**Hand-over note: purchasing office for state-owned hotels and training residences**

They want an indoor delivery robot with two closed bays. It takes meals, towels and parcels to guest rooms at night, when one porter covers the house. They buy by open tender on whole-life cost, so house technicians must be able to change parts with ordinary tools. Volume is 3,000 a year. Our works cost should stay near €2,800.

- **Load:** 10 kg a bay. Up to four separate orders a trip, each in a bag 140 mm wide, 230 deep and 240 high; sometimes one soft bundle of bedding across a bay. A guest may open only their own order.
- **Building:** 700 mm aisles, where it must turn on the spot. Ramps of 1 in 12. Sills of 12 mm, crossed forwards and backwards.
- **Size:** at most 1,200 mm high, so that people see over it, and under 60 kg empty, so that two can lift it.
- **Driving:** at least 0.7 m/s. Fully loaded on a level, dry floor it stops within 0.3 m. Emergency stop to ISO 13850.
- **Power:** 48 V, rated 120 W, 9 hours on a charge.
- **Docks already installed:** two contacts at 92 mm centres press up under the robot's rear, on surfaces 31 mm above the floor. They give 54.6 V, 3 A.
- **Access:** a bay opens within 4 s and never pushes a hand with more than 25 N. With a dead battery the bays stay locked, but staff with tools can still get the goods out.
- **Hygiene:** dry corridors. Half a litre spilt in a bay stays there while the robot stands level. Bays are disinfected between trips without staff.

On our side: we make appliances in plastic and sheet metal. Our moulding presses take nothing longer than 600 mm, and no welder is free for this line.

**Design reasoning**

**Four orders in a 700 mm aisle**

Side by side, two bays would fill the aisle, so they stack. I make the body 459 mm wide, 549 long and 1,081 high. The drive axle sits near the middle, and the farthest corner is about 300 mm from its centre. Turning on the spot therefore sweeps about 600 mm.

Each bay is 390 mm wide with a removable divider, and each half has its own door leaf, motor and lock. That gives four orders that open separately. Between the divider's channel and the door shaft about 154 mm is free, enough for the 140 mm bag.

The lidar could sit on the head, but there it looks over suitcases. I put it in a slot at z 207 to 246. Something must carry the bays across that slot, so three Z-shaped risers of 2 mm steel stand behind the lidar, screened by a wedge that leaves it about 275 degrees. A table top lies above its scan, so two depth cameras under the slot look 28 degrees upward.

**Two tyres that stay on the floor**

Loaded, the robot weighs 68 kg, or 667 N. A 1 in 12 ramp asks 55 N and rolling about 13 N. That is 68 N, or 2.8 N m at each 165 mm wheel. A 6.5 inch hub motor is rated at 5 N m and peaks at 12, at 0.8 m/s. Geared motors with belts would also do, but they add pieces and bearings that €2,800 can't spare.

Two driven wheels and four castors fixed to one plate would leave a tyre hanging at every sill. Each motor therefore sits in an aluminium swing arm on a 10 mm pin, with 10 degrees of travel each way, or 16 mm at the wheel. The spring (2.5 mm wire, 10 coils, about 2.2 N/mm) is squeezed 30 mm and gives 66 N. Through the levers, 137 to 92, that is 98 N on the tyre. With the weight of wheel and arm it comes to about 135 N.

The tyre's centre stands 32 mm outside the arm. With half of the loaded weight, 334 N, on one tyre at its bump stop, the 16 mm axle sees 10.7 N m, about 32 MPa with its flat.

The pivot is only 48 mm above the floor, 92 mm ahead of the axle. A braking force F then takes 0.52 F off the tyre. At a friction of 0.5 the pair can brake with 270 × 0.5 / 1.26 = 107 N. A quick stop at 1.3 m/s² needs 88 N, or about 95 N at the mass that the pieces add up to, and takes 0.25 m.

**A door beside a guest's hand**

A hinged leaf would sweep its full width, over 200 mm, toward the guest. A shutter needs a track round a body that curves both ways. I choose plug doors. An arm 134 mm long and a guide link move each leaf outward and then aside, and the leaf keeps facing roughly forward. Its pivot comes only 54 mm toward the guest.

A 24 V worm gear motor turns the arm at 36 degrees a second, so 100 degrees take 2.8 s. It is rated at 1.4 N m. The controller reads the motor's current and reverses at 0.9 N m, which is 7 N on the leaf. That must not be the only guard, so the arm sits on its shaft through two tolerance rings that slip at 1.1 to 1.6 N m. Square to the arm, that is at most 12 N at the leaf's pivot, and the gears, good for 2.5 N m, are spared. Stronger rings won't do, for a closing leaf can pinch sideways. It turns a little as it shuts, so its front edge has a lever of about 73 mm. Rings that hold up to 2.4 N m would let 2.4 / 0.073 = 33 N through there; these let 1.6 / 0.073 = 22 N. A torque sensor in each door would cost more.

The bushes of the shaft are 310 mm apart. An open leaf of about 11 N, its weight about 160 mm out, loads them with only 6 N each.

A clutch that protects a hand also lets a thief pull the leaf open. A spring therefore throws a 6 mm bolt through the shut guide link, and a solenoid lifts it. Without current the bays stay locked. Release cords are tied behind the rear panels; once a bolt is up, the leaf pulls open against the clutch.

An ultraviolet lamp in each bay does the disinfecting. It lights only with both leaves shut and bolted. Foam strips close the gap between the leaves. A 5 mm kerb turns each bay floor, about 0.14 m², into a tray for 0.7 litres.

**What 3,000 a year and our presses ask**

The skin is 3 mm ABS, moulded in its colour. Bent sheet can't follow the double curve, and thermoformed shells would need trimming and bonded bosses. The 600 mm press limit forces a seam across the side shells. I put it at z 574, between the bays; the lower shell is about 525 mm tall. Bosses and ribs lie along each tool's draw.

With no welder, the frame is screwed. A 4 mm steel base plate and a 3 mm deck stand apart on five posts. The bay frames are lighter: 3 mm aluminium shelves and roofs, joined by flat aluminium uprights. The large sheets are laser cut. Most small plates are blanked in dies.

The door arm, hanger, link and motor plate serve the left door upside down, so one profile or die covers both hands. The arm is sawn from an extrusion. The shells and leaves do need mirrored tools.

**Wiring, building and repair**

The 48 V, 12 Ah battery lies low between the wheels and comes out downward on its tray. Two nickel-plated brass contacts, 36 mm wide and 92 mm apart, meet the dock at 31 mm. One trunk harness climbs behind the bays in clamps on the rear rails, with in-line plugs at the upper tier. Leads have slack at the swing arms and under the head.

The chassis is built first, then the slot, the lower tier, the upper tier and the head. The rims, battery and rear panels close it. Each door motor drops into its shaft before its plate is tightened, so the shaft centres it.

For repair, four screws free the head and six the upper tier, all reached through holes in the bay ceilings. The upper rear panel snaps on, and the screwed lower one traps it.

**Against the sales note**

- **Aisle, height:** met, at about 600 mm swept of 700 and 1,081 mm of 1,200. With both leaves of a bay open the robot is about 810 mm across, so in the narrowest aisle they can't both open; with one it is about 635 mm. Whether bedding must be handed out there is still to be asked of the buyer. If so, the leaves' way aside must shrink.
- **Mass:** met at the specified 48 kg. A sum of the pieces comes nearer 52.5 kg, still under 60, which leaves about 7.5 kg for the missing brakes, bar and leaf mounts; to be weighed with them.
- **Orders:** the bags fit: a bay is about 247 mm deep behind the door shafts and 266 mm high under the links. With the divider out, its floor channel stands 16 mm proud. Bedding doesn't mind, but a wide rigid box rocks. The 10 kg a bay is to be load tested.
- **Speed, ramp:** met at 0.8 m/s against 0.7, and at 2.8 N m a wheel against the rated 5. Even backwards the tyres grip 107 N, and the ramp asks 68 N.
- **Sills:** forwards, to be tested. If the front castors carry 200 N, a 12 mm sill asks about 215 N from rest. The tyres can give only 182 N, falling as the springs relax, so I count on a rolling start. Backwards from rest is missed: only 107 N is there. So the controller takes sills with a run at 0.4 m/s, both ways: 68 kg then carry 5.4 J, and lifting 200 N by 12 mm takes 2.4 J. The blow takes a share too, so the run has to be tested both ways. Lidar and cameras don't look backward, so an ultrasonic sensor in the lower rear panel, at z 215, watches that way; whether it covers the robot's full width is to be tested. Loaded, the robot has little margin against tipping if it hits a sill at full speed. Every sill is therefore entered in the map when a house is set up: at 0.4 m/s the blow has a quarter of the energy.
- **Stop:** to be tested. Braking takes 0.25 m on the level, which leaves 0.05 m, or 0.06 s at full speed, for the controls to react. Down a ramp it is about 0.35 m. The collision strip acts only on contact, so the other sensors must stop the robot earlier.
- **Emergency stop:** a latching button with two normally closed contacts. ISO 13850 asks for red, on a yellow ground, so the red button stands on a yellow ring that fills the floor of its dish. Missed on a ramp: a second after the stop the motors lose their current, and the robot can roll off until it has the wheel brakes named below. The rest is to be tested.
- **Power and 9 hours:** 48 V is met; the 120 W rating is to be measured. The battery's 576 Wh allow 64 W on average, and computers, screen and main sensors take about 35 W; to be tested.
- **Dock:** spacing, height and charging supply met, at 92 mm, 31 mm and an input for 54.6 V, 3 A.
- **Doors:** 4 s met, as bolt and arm take about 3 s. 25 N is to be tested. Square to the arm the reversal stays well under it. In the last 5 mm of the leaf's way outward, where the arm points almost straight ahead, a trapped hand could feel more. There the controller lets the reversing torque fall with the arm's lever; how far has to be tested. If only the clutch acts, a closing leaf pinches sideways with at most 22 N. Whether the foam strips still close at these torques has to be tested. In the last 16 mm outward even these rings let more than 25 N through, so the controller moves the doors only with free room ahead, where a hand can give way. If the controller fails, 25 N is missed there: a leaf mount that yields has to be worked out before release.
- **Locking:** each leaf has its own bolt, but the pull that bolt, link and leaf withstand isn't shown and has to be worked out. Access with a dead battery is met: staff undo the lower rear panel's four screws, unsnap the upper panel and pull the cords, and the clutch yields at 12 N at most, square to the arm. With one leaf open, little but the other leaf's foam strip would keep a loose divider in, and a guest might draw it out and reach the next order. A screw with a pinned socket therefore holds it in its floor channel, and staff undo it with their key when bedding goes across the bay. Whether it withstands a hard pull is to be tested.
- **Spill:** half a litre stands about 3.6 mm deep behind the 5 mm kerb with the robot level; the seals at shafts and plugs are to be tested.
- **Disinfection:** the dose is to be tested.
- **Repair:** served by screwed modules and stock fasteners.
- **Presses, no welding:** met; the longest moulding, a lower side shell, is about 525 mm against 600, and nothing is welded.
- **€2,800:** not costed, and neither is the whole-life cost that the tender compares; both sums are due before release. Hub motors, slipping rings, unpainted mouldings and pieces that serve both hands work toward it.

Two more weak spots can't stay. By estimate, a side push of 30 to 35 N at the head rocks the empty robot onto a sprung wheel. A springy bar between the swing arms, led round the battery, must steady it; its stiffness has to be worked out, for a rigid one would lift a tyre on an uneven floor. There is no parking brake, so a dead robot must not be left on a ramp. Both wheels need spring-applied brakes with a hand release, which cost mass, money and running time. Whether they fit in or beside the hubs has to be checked.

**Not yet in the model that follows**

- Release waits for these parts: wheel brakes, swing-arm bar, yielding leaf mounts.

design.py (build123d, millimetres) builds the pieces and their assembly, and ends with product, the parts list, where each made piece names the folder of its shop programs. Its other words: bodies: what moves as one, the first standing still; joins: how the copies of a body hold; joints: a tree, each at 0 in the pose drawn; stops: copies that meet at the end of a range; loops: pins that close a linkage; rolls: how it runs on the floor; springs: their two ends; cables: drawn only; order: each copy with the way it comes from, and how far; show: about six seconds of the product at work; along: threaded on before the wire is fixed; bends: pressed aside as the other moves; carries: the load of its use; yearly: how many are made in a year; spec: the ratings, loads, sizes and flows of such a product; drives: what moves each axis; tools: tool points with their payload. Part 1 of 5:

FILE: design.py
"""Hotel delivery robot: two stacked bays behind four powered plug doors, on two sprung hub motors and four castors.

x is to the robot's right, y forward, z up; the origin is on the floor under the drive axle."""

import math
from functools import cache

from build123d import *


X, Y, Z = Vector(1, 0, 0), Vector(0, 1, 0), Vector(0, 0, 1)
HANDS = (1, -1)  # right, left

# ---------------------------------------------------------------- the skin
WALL = 3  # outer shells
THIN = 2.5  # inner panels and trim
GAP = 0.4  # what each shell stands back from a seam
DOOR_GAP = 1.4
BOSS_DRAFT = 0.5
EDGE_DRAFT = 0.0105  # slope of the long edges that lie along a mould's draw
LAP_L, LAP_T, LAP_PLAY, LAP_ROOT = 5, 2, 0.3, 2  # the tongue behind a seam, on which the next panel lies
RIB_T, RIB_DEPTH = 1.8, 12  # at the root, and under the outer face
SIDE_RIBS = [[(-150, 110, 150, 150), (-150, 60, 395, 395), (-150, 60, 520, 520), (-100, -100, 110, 555), (-10, -10, 275, 555)],
             [(-150, 35, 625, 625), (-150, 35, 738, 738), (-100, -100, 605, 830), (-10, -10, 605, 830)]]  # by tier: y from, to, z from, to
LED_T, LED_SEAT = 2, 6  # a light strip sticks on the floor of a recess, so far under the outer face, and shines out through its lens
LENS_PLAY, LENS_BOND, LENS_LEDGE, BAND_LEDGE = 0.2, 0.1, 3, 4.5  # a lens lies on a ledge round its strip: edge gap, bond line and widths
BEVEL_W, BEVEL_DEPTH, SONAR_BEVEL_W = 4, 1.4, 1.5  # round the lidar slot, the cameras' pockets and the sonars, and on top of the rims and the belt
SEAM_W, SEAM_DEPTH = 1.5, 0.6  # the seams across the belt and the slot's floor are grooves

# Sections of the body: front y, front z, rear y, rear z, half width, fullness in front, fullness behind, y of the widest place
LOWER_ROWS = [(274, 45, -256, 45, 214.5, 3.1, 3.8, 20), (277, 105, -259, 105, 220.5, 3.1, 3.8, 20), (280, 175, -261, 175, 226, 3.1, 3.7, 20),
              (277, 255, -263, 255, 228.5, 3.1, 3.7, 20), (269, 360, -263, 360, 229.3, 3.1, 3.7, 20), (259.5, 480, -260, 480, 229.4, 3.1, 3.7, 20),
              (248.5, 600, -255, 600, 229.4, 3.1, 3.7, 20)]
UPPER_ROWS = [(252, 560, -256.7, 560, 229.4, 3.1, 3.7, 20), (244, 640, -253.5, 650, 229.3, 3.1, 3.7, 20), (236.5, 715, -248.5, 750, 229, 3.1, 3.7, 20),
              (229.5, 780, -240, 845, 228, 3.2, 3.7, 22), (223.5, 828, -221, 927, 223, 3.3, 3.8, 30), (217.5, 862, -188, 990, 215, 3.4, 3.9, 40),
              (212, 884, -157, 1033, 208.5, 3.4, 4, 48), (206.5, 900, -136, 1057, 204, 3.5, 4, 53), (199, 918, -124, 1069, 200, 3.6, 4, 55),
              (190, 937, -109, 1077, 196, 3.7, 4, 55), (178.5, 959, -83, 1081, 190.5, 3.8, 3.9, 55), (167.5, 977, -56, 1081, 185, 3.8, 3.8, 55),
              (162.5, 984, -41, 1079, 181.5, 3.8, 3.8, 55)]
DOOR_ROWS = 9  # the upper rows that the doors' inner panels reach
# The hollow of the neck; the ninth figure is how deep it lies in the sides
NECK_ROWS = [(221, 840, -242, 840, 227, 3.2, 3.7, 24, 0), (221, 846, -239.5, 846, 225.5, 3.2, 3.7, 25, 0), (220, 853, -228, 854.5, 221, 3.2, 3.7, 27, 4),
             (218, 862, -209, 863.5, 214.5, 3.3, 3.8, 30, 9), (215, 873, -196.5, 882, 209.5, 3.3, 4, 32, 12), (215, 873, -185.5, 912, 206, 3.3, 4, 35, 13),
             (215, 872, -173, 946, 203, 3.4, 4, 38, 13), (215, 869, -159.5, 983, 200, 3.4, 4, 42, 12.5), (213, 868, -147.5, 1016, 198, 3.4, 4, 47, 12),
             (210, 883, -141, 1038, 199.5, 3.5, 4, 50, 7.5), (207, 898, -136.5, 1056, 204, 3.5, 4, 53, 0), (205, 904, -134, 1062, 206, 3.5, 4, 53, 0)]
NECK_COVE = 56  # width of the blend at the front of the hollow
RIM_ROWS = [(280, 25, -264.5, 25, 223.5, 3.1, 3.8, 20), (279, 58, -262, 58, 220.5, 3.1, 3.8, 20), (278.5, 95, -260, 95, 221, 3.1, 3.8, 20)]
BELT_ROWS = [(250, 565, -256, 565, 229.2, 3.1, 3.7, 20), (248.4, 583, -255, 583, 228.2, 3.1, 3.7, 20), (246.8, 601, -254, 601, 227.2, 3.1, 3.7, 20)]

SKIRT_Z, DIP_Z, LENS_Z, SIGNAL_Z, RIM_Z = 33, 55, 72, 79.5, 88.5
SEAM_Z, SHOULDER_Z, BROW_Z = 574, 846, 946
SLOT_LOW, SLOT_HIGH, SLOT_END = 207, 246, -44
REAR_SEAM_Y, FRONT_RIM_Y, REAR_RIM_Y = -199, 164, -150
DOOR_Z = [(247.5, 570), (596.5, 945)]
BELT_Z = 571.5
EDGE_BAND, EDGE_BAND_DEPTH = 18, 0.6  # the bevel along the front edge of the side shells is a step

# Outlines seen from the side: (y, z) or (y, z, corner radius)
FRONT_ZONE = [(121.5, 235), (82, 845, 120), (152, 956.5, 40), (-150, 1097.5), (-150, 1150), (350, 1150), (350, 235)]  # doors and head frame
NECK_ZONE = [(-300, SHOULDER_Z), (-10, SHOULDER_Z, 70), (87, 953, 25), (-300, 1133.5)]
CROWN_ZONE = [(-55, 1080), (-95, 1025), (-250, 1025), (-250, 1140), (-55, 1140)]  # where the head frame runs down to the light band
BAND_ZONE = [(-200, 1049.5), (-22, 985, 25), (12, 993), (-200, 1095)]
COVER_ZONE = [(123, 235), (132, 110, 25), (FRONT_RIM_Y, RIM_Z + 1.2), (350, RIM_Z - 0.8), (350, 235)]
RIM_ZONE = [(-300, RIM_Z), (-176, RIM_Z, 20), (-134, DIP_Z, 30), (136, DIP_Z, 25), (FRONT_RIM_Y, 76), (FRONT_RIM_Y, RIM_Z), (350, RIM_Z), (350, 0), (-300, 0)]
SLOT_ZONE = [(350, SLOT_HIGH), (SLOT_END, SLOT_HIGH, 11), (SLOT_END, 212, 11), (124, SLOT_LOW), (350, SLOT_LOW + 2.4)]
# Outlines seen from the front: (x, z), right half
MASK = [(0, 203), (19, 203, 8), (43, 179, 6), (153, 179, 6), (171, SLOT_LOW), (171, 220), (0, 220)]
FRONT_LENS = [(149, 92), (158, LENS_Z, 12), (240, LENS_Z), (240, 92)]
REAR_LENS = [(116, 92), (130, LENS_Z, 14), (240, LENS_Z), (240, 92)]
LENS_DRAW, LENS_REACH = (135, 55), (282, 276)  # rear, front: the way that each lens faces, and how far out it lies that way
STRIP_LEAD = Vector(26, 265, 43)  # the hole for the collision strip's lead
DOCK_NOTCH = [(0, 39), (72, 39, 4), (83, 29), (0, 29)]
SCOOP = [(213, 903, 74, 128), (178, 918, 61, 99)]  # the doors' notch under the brow, outside and inside: y, floor z, half width at the floor and at SCOOP_TOP
SCOOP_TOP = 962

# The head
SCREEN_SLOPE, NECK_SLOPE = 25, 21
SCREEN = Plane((0, 55, 1029.5), X, Z.rotate(Axis.X, -SCREEN_SLOPE))  # on the glass; its y runs down the slope
NECK = Plane((0, -152.5, 1002), X, -Y.rotate(Axis.X, -NECK_SLOPE))  # at the stop button; its y runs up
GLASS_W, GLASS_L, GLASS_T, GLASS_FULL = 360, 236, 2.5, 3.8
TAPE_T = 0.8
ACTIVE_W, ACTIVE_L = 257, 144  # 11.6 inch
DISPLAY_W, DISPLAY_L, DISPLAY_T = 276, 166, 8
HEAD_SEAT = 30  # the screen bracket's depth under the glass
HEAD_WELLS = [(s * 150, y) for s in HANDS for y in (45, -70)]
CHEEK_X, CHEEK_Z, CHEEK_T, CHEEK_W = 180, 1012, 3, 30  # the angles that tie the tops of the side shells to the upper roof
EYE_Y, EYE_W, EYE_L, EYE_SEAT, EYE_PITCH = -146, 46, 18, 24, 64  # the ceiling camera
HEAD_LAND, NECK_LAND = 152, -175.5  # where the sharp edges of head and neck are blunted for their gates
MICROPHONES = (-72, -42, 42, 72)  # only their holes are drawn
STOP_DISH_D, STOP_FLOOR_D, STOP_DEPTH, STOP_HOLE = 54, 40, 7, 22.3  # IEC 60947-5-1 hole for a 22 mm button
NECK_SEAT = 33  # the speaker bracket's depth in the neck
NECK_BOSSES = [(s * 52, y) for s in HANDS for y in (-35, -65)]
BAND_LEAD, LEAD_HOLE_D = (40, 43), 6  # the hole for the light band's lead
SPEAKER_X, SPEAKER_Y, SPEAKER_PITCH = 106, -52, 64
GRILLE_PITCH, GRILLE_D, GRILLE_FINE_D = 6.5, 2.5, 1.4

# The back
VENT_X, VENT_Z, VENT_PITCH, VENT_D = 128, (500, 760), 4.2, 2.4
FAN_SIZE, FAN_T, FAN_PITCH, FAN_Y = 60, 15, 50, (-229, -216)  # 60 mm fan, holes on a 50 mm square
SHROUD_T = 1.5  # the wall that leads each fan's air to its vent
PANEL_SCREW_X, PANEL_SCREW_Z = 177, (320, 547)
STUD_NECK, STUD_BALL, STUD_COLLAR, STUD_THREAD, CATCH_D, CATCH_LIP = 4.5, 6, 1.5, 10, 9, 1.5  # the upper panel's ball studs and their rubber catches
FLAP_W, FLAP_H, FLAP_R, FLAP_Z, FLAP_GAP = 80, 88, 22, 348, 1
FLAP_PIVOT = (-255.5, 328)  # y, z
SPRING_PIN_D, FLAP_PIN_L, FLAP_BORE, FLAP_EAR_X, FLAP_EAR_R = 3, 36, 3.3, 15.5, 4.5
FLAP_RING_CORD, FLAP_RING_GAP = 2, 1.6  # two squeezed O-rings brake the flap
SOCKET_Y, SOCKET_Z, SOCKET_T = -234, 360, 1.5
SOCKET_BOSSES = [(s * 50, z) for s in HANDS for z in (353, 374)]

# The lidar slot
FLOOR_Z, FLOOR_SEAM_Y, LIDAR_Y, LIDAR_D = 209, 125, 207, 48
WEDGE = [(0, 168), (35, 168, 15), (240, -57), (240, -120), (0, -120)]  # the wall behind the lidar leaves it over 270 degrees
POCKET = [(5, 291), (112, 189, 25), (215, 276), (110, 380)]
POCKET_Z, POCKET_LEAN, PROW_LAND = 180, 28, 275
FLANK = Location((62.5, 236.2, 0), -43.6)  # the middle of the prow's right flank, y outward
WINDOW_W, WINDOW_H, WINDOW_Z = 56, 15, 196
FLOOR_WELLS = [(s * x, y) for s in HANDS for x, y in ((168, 152), (178, 48))]
SONAR_X, SONAR_PITCH, SONAR_Z, SONAR_D, SONAR_Y, SONAR_EAR = 113, 24, 158, 17, 250, 19
REAR_SONAR = Vector(0, -248, 215)  # a third one looks backward through the lower rear panel
WEDGE_DRAFT, SWITCH_Z, SWITCH_BACK, SWITCH_HOLE = 3, 227, 52, 12.2  # the power switch sits in the wedge's right wall, so far from its end
WEDGE_WAY = (Vector(WEDGE[1][:2]) - Vector(WEDGE[2])).normalized()
POWER_SWITCH = Plane(Vector(*WEDGE[2], SWITCH_Z) + WEDGE_WAY * SWITCH_BACK, z_dir=WEDGE_WAY.cross(Z).rotate(Axis((0, 0, 0), WEDGE_WAY), -WEDGE_DRAFT))

# ---------------------------------------------------------------- chassis
PLATE_Z, PLATE_T = 100, 4
LEAD_RELIEF_X, LEAD_RELIEF_Y = 80, -6  # each wheel's cut-out goes on over the motor's lead, which rises with the axle
PLATE = [(0, 249), (110, 249, 4), (120, 220, 4), (165, 220, 4), (188, 175, 4), (188, 95, 3), (146, 95, 4), (146, 40, 4),
         (LEAD_RELIEF_X, 40, 10), (LEAD_RELIEF_X, LEAD_RELIEF_Y, 15), (104, LEAD_RELIEF_Y, 4), (104, -68, 4),
         (146, -68, 4), (146, -95, 4), (188, -95, 3), (188, -180, 10), (150, -222, 10), (110, -232, 4), (0, -232)]
TAB_FRONT, TAB_CORNER, TAB_REAR, TAB_SIDE = 257, 228, -240, 196  # outer faces of the base plate's tabs
FRONT_RIM_SCREW_X, REAR_RIM_SCREW_X, RIM_SCREW_Z = (50, 78), 84, 62
BUMPER_TAB = (38, 92)  # x from, to: each of the two bears 1.3 kN
RIM_ENDS = {1: (173, 60, 8), -1: (-159, 52, 12)}  # front, rear: y and z of the screw in each end of the rim, and the length of its standoff
SIDE_RIM_SCREWS, SKIRT_SCREWS = [(150, 44), (-140, 44)], [(113, 75), (-113, 75)]  # y, z
COVER_SCREWS = [(0, TAB_FRONT, 128), (140, TAB_CORNER, 128), (-140, TAB_CORNER, 128)]
DOCK_SCREWS = [(s * 12, 52) for s in HANDS]  # x, z
DOCK_W, DOCK_L, DOCK_Z, DOCK_H, CONTACT_X, CONTACT_W, CONTACT_T, CONTACT_SCREW_Z = 134, 16, 34, 25, 46, 36, 1.5, 50

WHEEL_D, WHEEL_W, TRACK, AXLE_D, AXLE_FLAT = 165, 45, 350, 16, 6
AXLE_Z = WHEEL_D / 2
CASTOR_D, CASTOR_W, CASTOR_TRAIL = 75, 62, 25
CASTOR_PLATE, CASTOR_PITCH = (90, 66, 4), (75, 45)  # a stock castor plate for four M6 screws; a driver passes beside the wheels
CASTORS = [(114, 185, 0), (-114, 185, 0), (118, -168, 180), (-118, -168, 180)]  # x, y, heading; the front pair stands closer, so that its wheels swing clear of the rim

# The pivot lies low, so that a tyre's load changes by only half of its driving or braking force
SWING_X, SWING_W, SWING_H, SWING_TOP, SWING_FROM, SWING_TO, SWING_MITRE = 128, 30, 50, 87, -68, 104, 50
SWING_Y, SWING_Z, SWING_RANGE, STOP_ARM, STOP_RISE = 92, 48, 10, 28, 35
PIN_D, BUSH_D, BUSH_FLANGE = 10, 12, 18
STOP_HOLE_D = round(20 * (PIN_D + 4 * STOP_ARM * math.sin(math.radians(SWING_RANGE / 2)))) / 20  # the next stock drill
CAP_L, CAP_T, CAP_PITCH = 48, 10, 32
CLEVIS_T, CLEVIS_GAP, CLEVIS_FROM, CLEVIS_TO, CLEVIS_SCREWS = 3, 33, 53, 108, (66, 96)
SPRING_Y, SPRING_OD, SPRING_WIRE, SPRING_COILS, SPRING_FREE = -45, 28.5, 2.5, 10, 115  # 135 N on each tyre; the castors keep half of the empty weight
SEAT_D, SEAT_T, SPIGOT_D, SPIGOT_H = 30, 6, 22.5, 10

BATTERY_W, BATTERY_L, BATTERY_H, BATTERY_Z = 106, 236, 86, 42
TRAY_T, TRAY_L, TRAY_HALF, TRAY_SCREW_X, TRAY_SCREW_Y = 2, 220, 76, 67, 100  # the tray hangs under the base plate, so that the battery comes out downward
STRAP_Y, STRAP_W, PAD_T, PAD_SQUEEZE = 60, 25, 8, 2.6
DECK_Z, DECK_T = 184, 3
DECK = [(160, 182, 10), (190, 150, 10), (190, -150, 20), (150, -195, 20), (0, -195)]  # behind the prow
POST_D, POSTS = 16, [(0, 150), *((s * 172, y) for s in HANDS for y in (115, -115))]
DECK_LIP_W, DECK_LIP_H = 250, 12  # the deck's rear edge is turned up, and leads a spilt drink past the power board
RISER_T, RISER_L, RISER_FLANGE, RISER_HOLE_X, RISER_HOLE_Y = 2, 200, 28, 80, 16
RISERS = [Location((102, 71, 0), -48), Location((-102, 71, 0), 48), Location((0, -134, 0), 180)]  # y is outward
DRIVER_SIZE, COMPUTER_SIZE = (156, 100, 31), (156, 100, 42)
DRIVER_SCREWS = [(s * 70, y) for s in HANDS for y in (25, -25)]
COMPUTER_SCREWS = [(s * 72, y) for s in HANDS for y in (44, -40)]
LIDAR_SCREWS = [(s * 17, y) for s in HANDS for y in (17, -17)]
LIDAR_BASE, LIDAR_PLATE, LIDAR_PLATE_T, LIDAR_PLUG_D = 56, (80, 48), 2, 20  # the lidar is unplugged from below and comes out downward on its plate, through deck and base plate
LIDAR_PLATE_SCREWS = [(s * 35, y) for s in HANDS for y in (14, -14)]
CAMERA_W, CAMERA_L, CAMERA_H = 60, 18, 18
CAMERA_SCREWS, CAMERA_TAB_W, CAMERA_TAB_END = [(s * 19, 5) for s in HANDS], 48, 12  # in its back; the second size runs down from its axis
# Each camera stands square to its window, and so looks 28 degrees up. With the lenses close behind the pane, the two fields cross 0.25 m ahead of the prow
CAMERA_LENS_X, CAMERA_LENS_L, CAMERA_GAP = 18, 7.5, 1
CAMERA_BACK = CAMERA_L + CAMERA_LENS_L + CAMERA_GAP
DECK_WAY, DECK_WAY_W, DECK_WAY_L = Vector(90, -94), 22, 48  # a cable way on each side of the control board
MOTOR_WAY, FRONT_WAY, REAR_WAY, WAY_D = Vector(92, 118), Vector(172, 171), Vector(173, -163), 14  # cable ways in the base plate

# Boards: width, length, and the holes' distance from the edges
BOARD_T, BOARD_INSET, STANDOFF_L = 1.6, 4.5, 10
POWER_BOARD, POWER_BOARD_Y = (216, 96), -178
BOARD_BUMPERS = [(-21, 41), (27, 41), (-25, -41), (45, -32), (-50, 5), (64, 2)]  # under the power board, where its plugs are pushed in
CONTROL_BOARD, CONTROL_BOARD_Y = (130, 66), -94
DOOR_BOARD, DOOR_BOARD_Y = (130, 66), 72
SCREEN_BOARD = (120, 80)
# The middle of each keyed socket on its board
POWER_PLUGS = {"battery": (-56, 37), "thermistor": (-71, 37), "drive": (40, 37), "run": (60, 37), "trunk": (-70, -40), "stop": (-41, -40), "head": (-10, -40), "computer": (3, -40),
               "link": (36, -40), "switch": (65, -40), "dock": (72, -24), "socket": (72, -9), "strip": (72, 12), "brake": (96, 27)}  # the last on both sides
CONTROL_PLUGS = {"link": (10, -27), "driver": (-40, -27), "rear sonar": (-22, -27), "computer": (25, 27), "sonar": (58, 16), "front signal": (58, 1), "rear signal": (58, -13)}  # the last three on both sides
DOOR_PLUGS = {"lamp": (-32, -26), "trunk in": (-17, -26), "trunk out": (0, -26), "band": (18, -26),
              "fan": (46, -26), "motor": (58, -13), "open": (58, 4), "shut": (58, 17), "lock": (43, 26)}  # the last five on both sides
TRUNK_PEG, TRUNK_PEG_D = 2.5, 3  # the holes for the pegs of the Micro-Fit 3.0 sockets
LEAD_PLUG, TIER_PLUG = (11, 22, 8), (28, 26, 9.5)  # in-line plugs, mated: width, length, height
FAN_PLUG_X, STOP_PLUG_X, HEAD_PLUG = 46, -27, (-83, -78)
NECK_PLUGS = [(100, -110), (-100, -110), (86, -110)]  # on the speaker bracket's foot: speakers and light band

# ---------------------------------------------------------------- one tier, at the lower tier's place
TIERS = [Location(), Location((0, -25, 343))]
SHELF_Z, ROOF_Z, SHEET_T, SPACER_L, SPACER_D = 252, 565, 3, 27, 12
SHELF_TOP, ROOF_TOP = SHELF_Z + SHEET_T, ROOF_Z + SHEET_T
SILL = [(0, 251), (85, 247, 200), (135, 231, 100), (168, 205, 100), (189, 172, 30)]
SHELF = [*SILL, (199, 135, 20), (209, 108, 10), (209, 55, 10), (205, -60, 20), (170, -135, 20), (98, -150, 10), (0, -150)]
ROOF = [(0, 154), (172, 154, 8), (191, 143, 8), (198, 108, 8), (209, 100, 4), (209, 68, 4), (197, 58, 6), (197, 25, 10), (180, -70, 20), (160, -110, 10),
        (95, -149, 4), (55, -149, 3), (50, -122, 5), (0, -122)]
UPRIGHT_W, UPRIGHT_T, UPRIGHT_PITCH, UPRIGHT_HOLES = 30, 10, 18, (320, 470, 547)
FRONT_UPRIGHT, REAR_UPRIGHT = (204, 81), (75, -144)
UPRIGHTS = [*(Location((s * FRONT_UPRIGHT[0], FRONT_UPRIGHT[1], 0), 90) for s in HANDS), *(Location((s * REAR_UPRIGHT[0], REAR_UPRIGHT[1], 0)) for s in HANDS)]
CHEEK_FOOT = Vector(164, 15)
SPACERS = [(s * x, y) for s in HANDS for x, y in ((130, 143), (CHEEK_FOOT.X, CHEEK_FOOT.Y), (150, -98))]  # the upper tier stands on these
TRIM_SCREWS = [(s * x, y) for s in HANDS for x, y in ((35, 235), (140, 202))]
SLOT_ROOF_SCREWS = [*TRIM_SCREWS, *((s * 190, 25) for s in HANDS)]
RAIL_T, RAIL_H = 1.5, 26
CLAMP_X, CLAMP_W, CLAMP_DEPTH, CLAMP_WALL = -9, 46, 6.5, 1.5  # the clamps that hold the harness on the rails
RAILS = [(190, -192, PANEL_SCREW_X, -170, PANEL_SCREW_Z), (173, -204, 155, -194, (663, 813))]  # by tier: half width, rear y, panel screws' x, side screws' y, heights

BAY_W, BAY_H, BAY_REAR, BAY_MOUTH, HEADER_Y, HEADER_HALF, HEADER_TOP = 390, 300, -133, 99.5, 160, 160, 591.5
LINER_Z, LINER_T, LINER_DRAFT, LINER_TOP_R, LINER_FLOOR_R, LINER_BACK_R = 259, 2.8, 0.6, 30, 8, 72
LINER_SCREWS = [(s * 166, y) for s in HANDS for y in (72, -40)]
FLOOR_PADS, FLOOR_PAD_W, FLOOR_PAD_L = [(x, 50) for x in (-100, 0, 100)], 25, 300
JAMB = [(0, LINER_Z), (219, LINER_Z), (219, 495), (208, 563), (0, 563)]
DIVIDER_T, DIVIDER_FRONT, DIVIDER_TOP_FRONT = 3, 243, 203
KERB_H, KERB_LAP, KERB_END, KERB_BOND = 5, 8, 199, 0.1  # a kerb from jamb to jamb makes the floor a tray for 0.7 litres
CHANNEL_BED = KERB_H + 0.6  # the divider slides out over the kerb
CHANNEL_L, CHANNEL_W, CHANNEL_H, CHANNEL_T, CHANNEL_PLAY = 262, 13, 16, 1.6, 0.3  # the divider's channels on floor, back and ceiling
CATCH_AT = (215, 11)  # a security screw holds the divider in its floor channel: so far along it, and so far over its foot
LAMP_Z, LAMP_PITCH, LAMP_BOSS = 515, 88, 9
INSERT_SCREWS = [(s * 78, 584) for s in HANDS]  # x, z
ANTENNAS = [(s * 128, -60) for s in HANDS]
HEAD_FEET = [(s * 66, y) for s in HANDS for y in (143, -36)]
NECK_FEET = [(s * 50, -80) for s in HANDS]
ACCESS_D = 11  # holes in the bays' ceilings, and plugged ones in their floors: through them the head, the upper tier or both tiers are unscrewed whole

# The right door's four-bar linkage, shut
ARM_PIVOT, LEAF_PIVOT, LINK_PIVOT, LINK_END = Vector(177, 125), Vector(70, 205), Vector(135, 105), Vector(22, 195)
DOOR_RANGE = 100
ARM_Z, ARM_H, ARM_WEB, ARM_BOW, ARM_HUB_D, ARM_EYE_D = 420.5, 160, 3, 14, 22, 14
# Two tolerance rings between shaft and arm are a slip clutch. It slips at 1.1 to 1.6 N m: over the 0.9 N m (7 N on the leaf) at which a door reverses, under the 2.5 N m that the gears bear
RING_D, RING_L, RING_SEAT, ARM_PIN_L = 13.5, 12, 13, 18
SHAFT_D, SHAFT_END, SHAFT_SEAL_D, MOTOR_SHAFT_D, MOTOR_FLATS, MOTOR_SHAFT_L, COUPLING_Z = 12, 250, 16, 6, 5, 16, 557
PIVOT_D, PIVOT_L, PIVOT_BUSH_D, PIVOT_PLAY = 6, 5, 8, 0.5
HANGER_T, HANGER_Y, HANGER_X, HANGER_BACK = 3, 219, (10, 104), 184
HANGER_HALF = ARM_H / 2 + PIVOT_PLAY + 1 + HANGER_T
HANGER_SCREWS = [(x, ARM_Z + dz) for x in (24, 92) for dz in (-58, 58)]
LINK_Z, LINK_T, LINK_W = 533.5, 3, 16
SENSOR_D, SENSOR_L, SENSOR_Z = 8, 36, 538
LINK_POST_HOLE = 5.1  # the link's post is located in the roof, in one jig with the shaft's bush, the lock and the sensors
LEAF_SET = 1.1  # play round the screw of the hanger's post, by which the shut leaf is set flush while its link stays on its stop
SHUT_SENSOR_R, OPEN_SENSOR_R, SENSOR_COVER = 32, 42, 1  # at its stop the link's edge stands only so far past a sensor's axis
LOCK_R, LOCK_D, LOCK_L, BOLT_D, BOLT_STROKE, BOLT_SLOT = 54, 16, 46, 6, 6, (9, 7)  # a spring holds the bolt in the shut link, and a solenoid lifts it
MOTOR_PLATE_T, MOTOR_STUDS = 1.5, [(-25, 9), (-25, -24)]  # the plate floats on its studs until the door shaft has centred the motor
SEAL_W, SEAL_T = 12, (5, 6)  # the strips of soft open-cell polyurethane on the meeting edges, by tier
MOTOR_SCREWS = [(dx, dy) for dx in (-9, 9) for dy in (9, -24)]  # the gear motor's 18 x 33 pattern
LEAF_T, LEAF_RIM, LEAF_SEAT = 18, 3.5, 12
PANEL_EDGE = [Vector(3, 300), Vector(9, 60)]  # the inner panel's rim on the meeting edge, seen from above
PANEL_Z = [(250, 563.5), (599.5, 898)]
BLIND_Z = 899.5  # the lower end of the blind under the brow
BAFFLE_INSET, BAFFLE_Z = 8, 564.5  # a wall inside the belt hangs below the tops of the lower doors, and keeps the lamp's light in
SEAL_TOPS = [[(234, 563), (242.5, 563), (242.5, 569.5), (247.5, 569.5)], [(187, 901), (180, 908), (180, 914), (199.5, 905)]]  # by tier: y, z of the seals' heads, behind the gap between the leaves
LEAF_SCREWS = [[(x, z) for x in (30, 140) for z in zs] for zs in ((285, 535), (634, 868))]


def heading(way):
    return math.degrees(math.atan2(way.Y, way.X))


def link_heading(door):
    """Where the guide link points when the arm has opened by so much."""
    span = ARM_PIVOT + (LEAF_PIVOT - ARM_PIVOT).rotate(Axis.Z, -door) - LINK_PIVOT
    return heading(span) + math.degrees(math.acos((span.length**2 + LINK_L**2 - (LINK_END - LEAF_PIVOT).length**2) / (2 * span.length * LINK_L)))


LINK_L, LINK_STOP_R = (LINK_END - LINK_PIVOT).length, (ARM_PIVOT - LINK_PIVOT).length
LINK_SHUT, LINK_OPEN = link_heading(0), link_heading(DOOR_RANGE)
# The link's tail meets the door shaft when the leaf is shut, and its lug when it is open: their angles on the link
LINK_TAIL = heading(ARM_PIVOT - LINK_PIVOT) - LINK_SHUT - math.degrees(math.asin((LINK_W + SHAFT_D) / 2 / LINK_STOP_R))
LINK_LUG = heading(ARM_PIVOT - LINK_PIVOT) - LINK_OPEN + 2 * math.degrees(math.asin((LINK_W + SHAFT_D) / 4 / LINK_STOP_R))
SENSORS = [LINK_PIVOT + Vector(r, side * (LINK_W / 2 - SENSOR_COVER)).rotate(Axis.Z, at) for r, side, at in ((SHUT_SENSOR_R, 1, LINK_SHUT), (OPEN_SENSOR_R, -1, LINK_OPEN + LINK_TAIL))]
LOCK = LINK_PIVOT + X.rotate(Axis.Z, LINK_SHUT) * LOCK_R

# Holes for screws
CLEAR = {3: 3.4, 4: 4.5, 5: 5.5, 6: 6.6, 2.9: 3.3, 3.5: 4.2}
PILOT = {2.9: 2.3, 3.5: 2.8}
CLINCH = {3: (4.2, 6.3, 1.5), 4: (5.4, 7.9, 2), 5: (6.4, 8.7, 2), 6: (8.7, 11, 4)}  # shank, body, height
STANDOFF_D = {3: 4.2, 4: 7.1}


# ---------------------------------------------------------------- modelling aids
def upright(face):
    return face if face.normal_at().Z > 0 else -face


def outline(points):
    """A face through corners (u, v) or (u, v, radius)."""
    corners = []
    for before, here, after in zip([points[-1], *points], points, [*points[1:], points[0]]):
        p = Vector(here[:2])
        if len(here) < 3 or not here[2]:
            corners.append([p])
            continue
        a, b = (Vector(before[:2]) - p).normalized(), (Vector(after[:2]) - p).normalized()
        half = math.radians(a.get_angle(b)) / 2
        run = here[2] / math.tan(half)
        corners.append([p + a * run, p + (a + b).normalized() * here[2] * (1 / math.sin(half) - 1), p + b * run])
    edges = []
    for corner, following in zip(corners, [*corners[1:], corners[0]]):
        if len(corner) == 3:
            edges.append(Edge.make_three_point_arc(*corner))
        if (following[0] - corner[-1]).length > 1e-6:
            edges.append(Edge.make_line(corner[-1], following[0]))
    return upright(Face(Wire(edges)))


def both(half):
    """The whole outline of a right half that starts and ends on the centre line."""
    return [*half[1:-1], *((-p[0], *p[1:]) for p in half[-2:0:-1])]


def oblong(u0, u1, v0, v1, radius=0):
    return outline([(u0, v0, radius), (u1, v0, radius), (u1, v1, radius), (u0, v1, radius)])


def grown(face, by):
    """The outline moved outward by so much."""
    return upright(Face(face.outer_wire().offset_2d(by, Kind.INTERSECTION))) if by else face


def bent(line, thickness, radius):
    """The section of a sheet that is bent along this middle line."""
    points, sides = [Vector(p) for p in line], {1: [], -1: []}
    ways = [(b - a).normalized() for a, b in zip(points, points[1:])]
    for p, a, b in zip(points, [ways[0], *ways], [*ways, ways[-1]]):
        mitre, turn = Z.cross(a + b) / (1 + a.dot(b)), a.cross(b).Z
        for side, corners in sides.items():
            q = p + mitre * side * thickness / 2
            corners.append((q.X, q.Y, 0 if abs(turn) < 1e-6 else radius + thickness * (turn * side < 0)))
    return outline(sides[1] + sides[-1][::-1])


def along_x(face, x0, x1):
    """A (y, z) outline drawn out from x0 to x1."""
    return Solid.extrude(Plane.YZ.offset(x0) * face, X * (x1 - x0))


def along_y(face, y0, y1):
    """An (x, z) outline drawn out from y0 to y1."""
    return Solid.extrude(Plane.XZ.offset(-y0) * face, Y * (y1 - y0))


def along_z(face, z0, z1):
    return Solid.extrude(Pos(Z=z0) * face, Z * (z1 - z0))


def tapered(face, z0, by0, z1, by1):
    """An outline with draft: grown by by0 at z0 and by by1 at z1."""
    return Solid.make_loft([(Pos(Z=z) * grown(face, by)).outer_wire() for z, by in ((z0, by0), (z1, by1))], ruled=True)


def block(x0, x1, y0, y1, z0, z1):
    return Solid.make_box(abs(x1 - x0), abs(y1 - y0), abs(z1 - z0), Plane((min(x0, x1), min(y0, y1), min(z0, z1))))


def case(width, length, z0, z1, radius=3):
    return along_z(oblong(-width / 2, width / 2, -length / 2, length / 2, radius), z0, z1)


def rod(start, way, d, length, draft=0):
    """A cylinder, or a cone that widens by its draft."""
    plane = Plane(start, z_dir=way)
    return Solid.make_cone(d / 2, d / 2 + length * math.tan(math.radians(draft)), length, plane) if draft else Solid.make_cylinder(d / 2, length, plane)


def drills(places, d, z0, z1):
    return [rod((x, y, z0), Z, d, z1 - z0) for x, y, *_ in places]


def facing(point, way):
    """The place of a screw, nut or bush whose axis points along way."""
    return Location(Plane(point, z_dir=way))


def on(place, *point):
    """A point given in a plane's or a place's own coordinates."""
    return ((place.location if isinstance(place, Plane) else place) * Pos(*point)).position


def handed(point, hand, z=0):
    return Vector(hand * point.X, point.Y, z)


def pair(point):
    return [(s * point.X, point.Y) for s in HANDS]


def other_hand(piece):
    with BuildPart() as part:
        add(piece.mirror(Plane.YZ))
    return part.part


def reach(body, start, way):
    """How far it is from a point inside a body to its surface."""
    return min(d for p, _ in body.find_intersection_points(Axis(start, way)) if (d := (p - Vector(start)).dot(way)) > 0)


def bosses(seats, way, screw):
    """Screw bosses that run from their seats to the wall."""
    return [rod(p, way, 2.15 * screw, 70, BOSS_DRAFT) for p in seats]


def pilots(room, seats, way, screw):
    """The bosses' holes, cored down to the wall."""
    return [rod(p, way, PILOT[screw] + 0.1, reach(room, p, way), -BOSS_DRAFT) for p in seats]


def wells(seats, way, head):
    """The walls of sunk seats for screw heads."""
    return [rod(p, way, head + 4, 60, 1) for p in seats]


def sinks(seats, way, head):
    """The hollows of the sunk seats, down to a floor as thick as the wall."""
    return [rod(Vector(p) + way * WALL, way, head, 60, 1) for p in seats]


def bores(seats, way, screw, wider=0.0):
    return [rod(Vector(p) - way, way, CLEAR[screw] + wider, WALL + 2) for p in seats]


def between(rows, v):
    """The row at v, on a smooth curve through all rows."""
    k = min(max(int(v), 0), len(rows) - 2)
    t, b, c = v - k, rows[k], rows[k + 1]
    a = rows[k - 1] if k else [2 * p - q for p, q in zip(b, c)]
    d = rows[k + 2] if k + 2 < len(rows) else [2 * q - p for p, q in zip(b, c)]
    return [q + t / 2 * (r - p + t * (2 * p - 5 * q + 4 * r - s + t * (3 * (q - r) + s - p))) for p, q, r, s in zip(a, b, c, d)]


def oval(row, angle):
    """A point of a section's right half, at an angle from straight ahead."""
    front, front_z, rear, rear_z, half, full_front, full_rear, widest = row[:8]
    s, c = math.sin(angle), math.cos(angle)
    n, length = (full_front, front - widest) if c > 0 else (full_rear, widest - rear)
    r = (abs(s) ** n + abs(c) ** n) ** (-1 / n)
    y = widest + length * r * c
    return Vector(half * r * s, y, rear_z + (front_z - rear_z) * (y - rear) / (front - rear))


def coved(row, angle):
    """A point of the neck, whose hollow blends out to the skin at its front edge."""
    p = oval(row, angle)
    (y0, z0, _), (y1, z1, _) = NECK_ZONE[1:3]
    edge = min(y0 + (y1 - y0) * (p.Z - z0) / (z1 - z0), y1 - 17)
    t = max(1 + (p.Y - edge) / NECK_COVE, 0)
    return p + X * row[8] * (t * t if t < 1 else 1 + 2 * (t - 1) / (6 * t - 5))


def lofted(rows, inset, steps=1, point=oval, start=0.0, count=16):
    """The solid through the rows, its surface moved in by inset. With a start angle its front is cut off flat."""
    sections = []
    for v in (k / steps for k in range((len(rows) - 1) * steps + 1)):
        at = lambda angle, dv=0.0: point(between(rows, v + dv), angle)
        angles = [start + (math.pi - start) * k / count for k in range(count + 1)]
        points = [at(a) + (at(a + 0.01) - at(a - 0.01)).cross(at(a, 0.05) - at(a, -0.05)).normalized() * inset for a in angles]
        if v in (0, len(rows) - 1):
            up = X.cross(points[0] - points[-1]).normalized()
            points = [p - up * (p - points[0]).dot(up) for p in points]
        first = points[1] - points[0]
        ways = [first if start else X * first.length, -X * (points[-1] - points[-2]).length]
        flip = lambda vectors, hand: [Vector(hand * p.X, p.Y, p.Z) for p in vectors]
        edges = [Edge.make_spline(flip(points, s), flip(ways, s), parameters=list(range(count + 1)), scale=False) for s in HANDS]
        sections.append(Wire(edges + ([Edge.make_line(*(flip(points, s)[0] for s in HANDS))] if start else [])))
    return Solid.make_loft(sections)


@cache
def lower_body(inset):
    return lofted(LOWER_ROWS, inset, 2)


@cache
def upper_body(inset):
    return lofted(UPPER_ROWS if inset < LEAF_SEAT else UPPER_ROWS[:DOOR_ROWS], inset, 2)


@cache
def neck_body(inset):
    return lofted(NECK_ROWS, inset, 3, coved, math.radians(68), 24)


@cache
def rim_body(inset):
    return lofted(RIM_ROWS, inset)


@cache
def belt_body(inset):
    return lofted(BELT_ROWS, inset)


BODIES = (lower_body, upper_body)  # by tier
AHEAD = Plane((0, 0, 0), -X, Y)  # for outlines seen from the front


def zone(points, by=0.0):
    return grown(outline(points), by)


def less(face, *others):
    """What is left of an outline."""
    return max(face.cut(*others).faces(), key=lambda f: f.area)


def shared(face, other):
    return max(face.intersect(other).faces(), key=lambda f: f.area)


def bevel(skin, plane, opening, chosen, width=BEVEL_W):
    """The wedges that bevel a skin where an opening, drawn out from its plane, comes through it. chosen picks the opening's edges by their middles."""
    def section(edge, at):
        here, across = edge @ at, (edge % at).cross(Z)
        p, out = max(skin.find_intersection_points(Axis(on(plane, *here), plane.z_dir)), key=lambda hit: hit[0].dot(plane.z_dir))
        across = (on(plane, *across) - plane.origin) * (-1 if opening.is_inside(edge @ 0.5 + (edge % 0.5).cross(Z) / 10) else 1)
        along = (across - out * across.dot(out)).normalized()
        return Wire.make_polygon([p + along * width * u + out * BEVEL_DEPTH * v for u, v in ((1.4, 0.4), (-0.15, -1.15), (-0.5, 0.4))])

    first, *others = [Solid.make_loft([section(edge, k / 6) for k in range(7)]) for edge in opening.edges() if chosen(edge @ 0.5)]
    return (first.fuse(*others, tol=0.001) if others else first).solids()


# ---------------------------------------------------------------- side shells
CHEEK_Y = on(TIERS[1], *CHEEK_FOOT).Y
CHEEK_SEATS = [Vector(CHEEK_X, CHEEK_Y, CHEEK_Z)]


def side_seats(tier):
    """Where the right side shell is screwed to the frame."""
    half, _, _, y, heights = RAILS[tier]
    front = [on(TIERS[tier], FRONT_UPRIGHT[0] + UPRIGHT_T / 2, FRONT_UPRIGHT[1], z) for z in UPRIGHT_HOLES[:2]]
    return front, [Vector(half, y, z) for z in heights], CHEEK_SEATS if tier else [Vector(TAB_SIDE, *p) for p in SKIRT_SCREWS]


def side_lap(tier):
    """The outline of the tongues: along the rear edge, and along the lower shell's top."""
    rear, root = REAR_SEAM_Y - LAP_L, REAR_SEAM_Y + GAP + LAP_ROOT
    if tier:
        return oblong(rear, root, SEAM_Z + LAP_L + 2, SHOULDER_Z - 8)
    low, under, top, front = RIM_Z + 4, SEAM_Z - GAP - LAP_ROOT, SEAM_Z + LAP_L, FRONT_UPRIGHT[1] - 6
    return outline([(rear, low), (root, low), (root, under), (front, under), (front, top), (rear, top)])


def rib(y0, y1, z0, z1):
    """A rib of the side shell, with its draft."""
    return Plane.YZ * tapered(oblong(y0 - RIB_T / 2, y1 + RIB_T / 2, z0 - RIB_T / 2, z1 + RIB_T / 2), 190, -38 * EDGE_DRAFT, 228, 0)


@cache
def side_outside(tier):
    """The skin with the sunk band that follows the doors and the head, and sunk again beyond its seams."""
    body = BODIES[tier]
    beyond = less(oblong(-215, 120, 50, 900), oblong(REAR_SEAM_Y + GAP, 200, 0, 1000 if tier else SEAM_Z - GAP))
    skin = body(0).cut(along_x(zone(FRONT_ZONE, EDGE_BAND), 100, 250).cut(body(EDGE_BAND_DEPTH))).cut(along_x(beyond, 100, 250).cut(body(WALL + LAP_PLAY)))
    end = SLOT_ZONE[3][0] + 3
    return skin if tier else skin.cut(*bevel(body(0), Plane.YZ, outline([(end, SLOT_HIGH), *SLOT_ZONE[1:3], (end, SLOT_LOW)]), lambda p: p.X < end - 1))


def side_shell(tier, edge):
    body, seats, lap = BODIES[tier], sum(side_seats(tier), []), side_lap(tier)
    first, *others = (rib(*line) for line in SIDE_RIBS[tier])
    ribs = first.fuse(*others).cut(body(RIB_DEPTH))
    room = body(WALL).cut(along_x(lap, 100, 250).cut(body(WALL + LAP_PLAY + LAP_T)))
    with BuildPart() as part:
        add(along_x(edge.fuse(lap).faces()[0], 100, 250))
        add(side_outside(tier), mode=Mode.INTERSECT)
        add(room.cut(*bosses(seats, X, 3.5)).cut(ribs), mode=Mode.SUBTRACT)
        add(pilots(body(WALL), seats, X, 3.5), mode=Mode.SUBTRACT)
    return part.part


@cache
def make_lower_right_shell():
    return side_shell(0, less(oblong(REAR_SEAM_Y + GAP, FRONT_RIM_Y - 0.5, SKIRT_Z, SEAM_Z - GAP), *(zone(z, GAP) for z in (FRONT_ZONE, COVER_ZONE, RIM_ZONE)), zone(SLOT_ZONE)))


def make_lower_left_shell():
    return other_hand(make_lower_right_shell())


@cache
def make_upper_right_shell():
    return side_shell(1, less(oblong(REAR_SEAM_Y + GAP, 200, SEAM_Z + GAP, 1100), *(zone(z, GAP) for z in (FRONT_ZONE, NECK_ZONE, CROWN_ZONE))))


def make_upper_left_shell():
    return other_hand(make_upper_right_shell())


# ---------------------------------------------------------------- rear panels
def vent_holes(z):
    """Two chevrons of small holes, a wide stripe and a narrow one, that point outward."""
    return [rod((s * (VENT_X + VENT_PITCH * (4.8 - column - 0.6 * abs(row))), -200, z + VENT_PITCH * row), -Y, VENT_D, 80)
            for s in HANDS for row in range(-4, 5) for column in (0, 1, 2, 3, 4, 6.3, 7.3)]


def fan_seats(tier):
    return [Vector(s * (VENT_X + k * FAN_PITCH / 2), FAN_Y[tier], VENT_Z[tier] + s * k * FAN_PITCH / 2) for s in HANDS for k in (1, -1)]


def shrouds(tier):
    """Eight-sided walls from the fans to the panel; their corners run through the fans' screws."""
    side, corner = (FAN_SIZE - SHROUD_T) / 2, FAN_PITCH - (FAN_SIZE - SHROUD_T) / 2
    middle = outline([tuple(Vector(p).rotate(Axis.Z, 90 * k))[:2] for k in range(4) for p in ((side, corner), (corner, side))])
    outer, inner = (tapered(middle, 0, s * SHROUD_T / 2, 50, s * (SHROUD_T / 2 + 50 * math.tan(math.radians(BOSS_DRAFT)))) for s in (1, -1))
    return [Plane((s * VENT_X, FAN_Y[tier], VENT_Z[tier]), X, -Y) * outer.cut(inner) for s in HANDS]


def panel_seats(tier):
    _, y, x, _, heights = RAILS[tier]
    return [Vector(s * x, y - tier * (CATCH_LIP + STUD_COLLAR), z) for s in HANDS for z in heights]


def flap_outline(by):
    return oblong(-FLAP_W / 2 - by, FLAP_W / 2 + by, FLAP_Z - FLAP_H / 2 - by, FLAP_Z + FLAP_H / 2 + by, FLAP_R + by)


SOCKET_SEATS = [Vector(x, SOCKET_Y, z) for x, z in SOCKET_BOSSES]
REAR_SONAR_HOLES = [REAR_SONAR + X * (s * SONAR_PITCH / 2) for s in HANDS]
REAR_SONAR_SEATS = [REAR_SONAR - Z * SONAR_EAR]


@cache
def lower_panel_outside():
    return lower_body(0).cut(*sinks(panel_seats(0), -Y, 8.6))


def make_lower_rear_panel():
    seats, top = fan_seats(0) + SOCKET_SEATS, FLAP_Z + FLAP_H / 2
    with BuildPart() as part:
        add(block(-250, 250, -300, REAR_SEAM_Y - GAP, RIM_Z + GAP, SEAM_Z - GAP))
        add([rod(p, -Y, 16, 20) for p in panel_seats(0)])
        add(lower_panel_outside(), mode=Mode.INTERSECT)
        add(lower_body(WALL).cut(*wells(panel_seats(0), -Y, 8.6), *bosses(seats, -Y, 3.5), *bosses(REAR_SONAR_SEATS, -Y, 2.9),
                                 *[rod(p, -Y, SONAR_D + 4.5, 40, BOSS_DRAFT) for p in REAR_SONAR_HOLES]).cut(*shrouds(0)), mode=Mode.SUBTRACT)
        add(pilots(lower_body(WALL), seats, -Y, 3.5) + pilots(lower_body(WALL), REAR_SONAR_SEATS, -Y, 2.9) + bores(panel_seats(0), -Y, 4), mode=Mode.SUBTRACT)
        add([rod(p - Y * 40, Y, SONAR_D + 0.2, 41, BOSS_DRAFT) for p in REAR_SONAR_HOLES], mode=Mode.SUBTRACT)
        add([along_y(face, -280, -240) for face in (flap_outline(FLAP_GAP), oblong(-10, 10, top - 6, top + 9, 6))], mode=Mode.SUBTRACT)  # the flap and its finger notch
        add(vent_holes(VENT_Z[0]), mode=Mode.SUBTRACT)
    return part.part


@cache
def upper_panel_outside():
    return upper_body(0).cut(block(-250, 250, -300, -190, 550, SEAM_Z + GAP).cut(lower_body(WALL + LAP_PLAY)))


def make_upper_rear_panel():
    """It snaps on from outside; the screwed lower panel traps its tongue."""
    room, seats = upper_body(WALL), panel_seats(1) + fan_seats(1)
    lap = block(-165, 165, -300, REAR_SEAM_Y - LAP_L, SEAM_Z - LAP_L, SEAM_Z + GAP + LAP_ROOT)
    with BuildPart() as part:
        add([block(-250, 250, -300, REAR_SEAM_Y - GAP, SEAM_Z + GAP, SHOULDER_Z - GAP), lap])
        add(upper_panel_outside(), mode=Mode.INTERSECT)
        add(room.cut(lap.cut(lower_body(WALL + LAP_PLAY + LAP_T))).cut(*bosses(seats, -Y, 3.5)).cut(*shrouds(1)), mode=Mode.SUBTRACT)
        add(pilots(room, seats, -Y, 3.5), mode=Mode.SUBTRACT)
        add(vent_holes(VENT_Z[1]), mode=Mode.SUBTRACT)
    return part.part

def flap_moulding():
    y, z = FLAP_PIVOT
    lug = outline([(y - 6, z - 5.5), (y + 4.5, z - 4.5, 4), (y + 4.5, z + 4.5, 4), (y - 6, z + 5.5)])
    plan = [(-1, 1.3, -7), (1, 1.3, -7), (1, 1.15, 6), (-1, 1.15, 6)]
    with BuildPart() as part:
        add(along_y(flap_outline(0), -280, -240))
        add(lower_body(0), mode=Mode.INTERSECT)
        add(lower_body(WALL), mode=Mode.SUBTRACT)
        add([along_x(lug, -30, 30).intersect(along_z(outline([(s * (FLAP_EAR_X - FLAP_RING_GAP - 1.2 + k * half), y + dy) for k, half, dy in plan]), z - 10, z + 10)).solids()[0] for s in HANDS])
    return part.part


def make_charging_flap():
    with BuildPart() as part:
        add(flap_moulding())
        add(rod((-30, *FLAP_PIVOT), X, FLAP_BORE, 60), mode=Mode.SUBTRACT)
    return part.part


# ---------------------------------------------------------------- head
NECK_SEATS = [on(NECK, x, y, -NECK_SEAT) for x, y in NECK_BOSSES]
HEAD_SEATS = [on(SCREEN, x, y, -HEAD_SEAT) for x, y in HEAD_WELLS]
EYE_SEATS = [on(SCREEN, s * EYE_PITCH / 2, EYE_Y + 8, -EYE_SEAT) for s in HANDS]


def stop_dish(by):
    """The dish round the stop button, or the room that it takes inside."""
    lean = math.degrees(math.atan((STOP_DISH_D - STOP_FLOOR_D) / 2 / STOP_DEPTH))
    return rod(on(NECK, 0, 0, -STOP_DEPTH - by), NECK.z_dir, STOP_FLOOR_D + 0.8 * by, STOP_DEPTH + by + 5, lean)


def grille_holes():
    """A field of open holes before each speaker, and fine ones between them."""
    holes = []
    for column in range(-22, 22):
        for row in range(10):
            x, y = (column + 0.5) * GRILLE_PITCH, -81 + row * GRILLE_PITCH
            speaker = math.hypot(max(abs(abs(x) - SPEAKER_X) - 14, 0), max(abs(y - SPEAKER_Y) - 12, 0)) < 20
            if speaker or abs(x) < SPEAKER_X - 28 and row < 8 and all(math.hypot(x - u, y - v) > 6 for u, v in NECK_BOSSES):
                holes.append(NECK * rod((x, y, -24), Z, GRILLE_D if speaker else GRILLE_FINE_D, 30))
    return holes


@cache
def neck_outside():
    """The neck with the stop button's dish and the light band's recess."""
    seat, channel = band_recess(0)
    return neck_body(0).cut(stop_dish(0)).cut(seat).cut(channel)


def band_recess(wall):
    """The light band's seat and the strip's channel in it, or the room that their walls take."""
    return [along_x(edge, -250, 250).cut(neck_body(depth + wall)) for edge, depth in ((zone(BAND_ZONE, LENS_PLAY + wall), WALL + LENS_BOND), (grown(band_outline(), wall - BAND_LEDGE), LED_SEAT))]


def make_neck_shell():
    seat, channel = band_recess(THIN)
    room = neck_body(WALL).cut(seat).cut(channel)
    with BuildPart() as part:
        add(along_x(zone(NECK_ZONE, -GAP), -250, 250))
        add(neck_outside(), mode=Mode.INTERSECT)
        add(room.cut(stop_dish(WALL), *bosses(NECK_SEATS, NECK.z_dir, 3.5)), mode=Mode.SUBTRACT)
        add(pilots(neck_body(WALL), NECK_SEATS, NECK.z_dir, 3.5), mode=Mode.SUBTRACT)
        add(rod(on(NECK, *BAND_LEAD, -20), NECK.z_dir, LEAD_HOLE_D, 20, -1), mode=Mode.SUBTRACT)
        add([rod(on(NECK, 0, 0, -20), NECK.z_dir, STOP_HOLE, 20), NECK * block(-250, 250, -200, NECK_LAND, -50, 50), *grille_holes()], mode=Mode.SUBTRACT)
    return part.part


def band_outline():
    return shared(zone(BAND_ZONE), zone(NECK_ZONE, -GAP))


def make_light_band():
    with BuildPart() as part:
        add(along_x(band_outline(), -250, 250))
        add(neck_body(0), mode=Mode.INTERSECT)
        add(neck_body(WALL), mode=Mode.SUBTRACT)
    return part.part


def glass_outline(by):
    """The screen's glass: a full oval."""
    row = (GLASS_L / 2 + by, 0, -GLASS_L / 2 - by, 0, GLASS_W / 2 + by, GLASS_FULL, GLASS_FULL, 0)
    return Face(Wire([Edge.make_spline([oval(row, k * math.pi / 16) for k in range(32)], periodic=True, parameters=list(range(33)))]))


def display_window():
    return oblong(-DISPLAY_W / 2 - 2, DISPLAY_W / 2 + 2, -DISPLAY_L / 2 - 2, DISPLAY_L / 2 + 2, 4)


def make_screen_tape():
    """A frame of double-sided foam tape under the glass, which lets glass and plastic grow apart."""
    with BuildPart() as part:
        add(along_z(oblong(-GLASS_W / 2 + 8, GLASS_W / 2 - 8, -GLASS_L / 2 + 8, GLASS_L / 2 - 8, 85), 0, TAPE_T))
        add(along_z(display_window(), 0, TAPE_T), mode=Mode.SUBTRACT)
    return part.part


def eye_outline(by):
    return Face(Wire([Edge.make_ellipse(EYE_W / 2 + by, EYE_L / 2 + by, Plane((0, EYE_Y, 0)))]))


@cache
def head_outside():
    """The head's top, with the bed of the glass and the sunk seats of its screws."""
    return upper_body(0).cut(SCREEN * block(-300, 300, -300, 300, 0, 50), SCREEN * along_z(glass_outline(0.5), -GLASS_T - TAPE_T, 5)).cut(*sinks(HEAD_SEATS, SCREEN.z_dir, 8.6))


def make_head_frame():
    edge = less(zone(FRONT_ZONE, -GAP).fuse(zone(CROWN_ZONE, -GAP)).faces()[0], zone(NECK_ZONE, GAP), oblong(0, 400, 0, BROW_Z + GAP))
    room = upper_body(WALL).cut(SCREEN * block(-300, 300, -300, 300, -WALL, 50), SCREEN * along_z(glass_outline(2), -GLASS_T - TAPE_T - WALL, 5))
    with BuildPart() as part:
        add(along_x(edge, -250, 250))
        add([rod(p, SCREEN.z_dir, 16, HEAD_SEAT) for p in HEAD_SEATS])
        add(head_outside(), mode=Mode.INTERSECT)
        add(room.cut(*wells(HEAD_SEATS, SCREEN.z_dir, 8.6), *bosses(EYE_SEATS, SCREEN.z_dir, 2.9)), mode=Mode.SUBTRACT)
        add(bores(HEAD_SEATS, SCREEN.z_dir, 4) + pilots(room, EYE_SEATS, SCREEN.z_dir, 2.9), mode=Mode.SUBTRACT)
        add([SCREEN * along_z(display_window(), -10, 0), SCREEN * along_z(eye_outline(0.3), -22, 5), SCREEN * block(-250, 250, HEAD_LAND, 200, -50, 0)], mode=Mode.SUBTRACT)
        add([rod(on(SCREEN, x, EYE_Y - 4, -25), SCREEN.z_dir, 2, 30) for x in MICROPHONES], mode=Mode.SUBTRACT)
    return part.part


def scoop(by):
    """The notch at the top of the upper doors, or the room that its wall takes."""
    ends = [Plane.XZ.offset(-y - by / 3) * outline([(-low - by, z - by, 22 + by), (low + by, z - by, 22 + by), (high + by, SCOOP_TOP), (-high - by, SCOOP_TOP)]) for y, z, low, high in SCOOP]
    return Solid.make_loft([face.outer_wire() for face in ends], ruled=True)


INSERT_SEATS = [on(TIERS[1], x, HEADER_Y, z) for x, z in INSERT_SCREWS]


def insert_body(inset):
    """The dark block that shows in the doors' notch."""
    y, z, low, _ = SCOOP[1]
    front = outline([(-low + 1.5, z + 1.5, 18), (low - 1.5, z + 1.5, 18), (low + 19, BROW_Z - 1, 3), (-low - 19, BROW_Z - 1, 3)])
    ends = [Plane.XZ.offset(-at) * grown(front, by - inset) for at, by in ((INSERT_SEATS[0].Y - 2, 0.8), (y + 3 - inset, 0))]
    return Solid.make_loft([face.outer_wire() for face in ends], ruled=True)


def make_brow_insert():
    seat = INSERT_SEATS[0]
    with BuildPart() as part:
        add(insert_body(0))
        add(along_y(oblong(-seat.X - 5, seat.X + 5, seat.Z - 4.5, seat.Z + 4.5, 4), seat.Y, seat.Y + THIN))  # ears
        add(along_y(oblong(-5, 5, BLIND_Z, seat.Z, 1), seat.Y, seat.Y + THIN))  # a blind over the divider's way shades the top of the gap between the leaves
        add([rod(p, Y, 6.6, 8, -BOSS_DRAFT) for p in INSERT_SEATS])
        add([insert_body(THIN), block(-100, 100, 0, seat.Y, 900, 960)], mode=Mode.SUBTRACT)
        add([rod(p, Y, PILOT[2.9], 8) for p in INSERT_SEATS], mode=Mode.SUBTRACT)
    return part.part


# ---------------------------------------------------------------- doors
def leaf_seats(tier):
    """Where the right door's inner panel meets the bosses of its skin."""
    return [Vector(x, reach(BODIES[tier](LEAF_SEAT), (x, 0, z), Y), z) for x, z in LEAF_SCREWS[tier]]


def hanger_seats(tier):
    return [on(TIERS[tier], x, HANGER_Y, z) for x, z in HANGER_SCREWS]


@cache
def door_outside(tier):
    return upper_body(0).cut(scoop(0)) if tier else lower_body(0)


@cache
def door_skin(tier):
    body, seats = BODIES[tier], leaf_seats(tier)
    with BuildPart() as part:
        add(along_x(shared(zone(FRONT_ZONE, -DOOR_GAP), oblong(0, 300, *DOOR_Z[tier])), DOOR_GAP, 250))
        add(door_outside(tier), mode=Mode.INTERSECT)
        add(body(WALL).cut(*bosses(seats, Y, 2.9), *([scoop(WALL)] if tier else [])), mode=Mode.SUBTRACT)
        add(pilots(body(WALL), seats, Y, 2.9), mode=Mode.SUBTRACT)
    return part.part


def panel_zone(tier, by):
    """The inner panel's edge, with draft on its rim."""
    low, high = PANEL_Z[tier]
    side = shared(zone(FRONT_ZONE, -7 - by), outline([(60, low + by + 2.6), (300, low + by - 0.4), (300, high - by + 0.4), (60, high - by - 2.6)]))
    plan = outline([*((p.X + by, p.Y) for p in PANEL_EDGE), (260, 60), (260, 300)])
    return along_x(side, 0, 250).intersect(along_z(plan, low - 5, high + 5)).solids()[0]


@cache
def panel_outside(tier):
    """The inner panel's side toward the skin: a tray with a raised seat for each screw."""
    body = BODIES[tier]
    tray = panel_zone(tier, THIN).cut(body(LEAF_T - THIN)).cut(*[rod(p, -Y, 11, 20, 1) for p in leaf_seats(tier)])
    return body(LEAF_RIM).cut(tray)
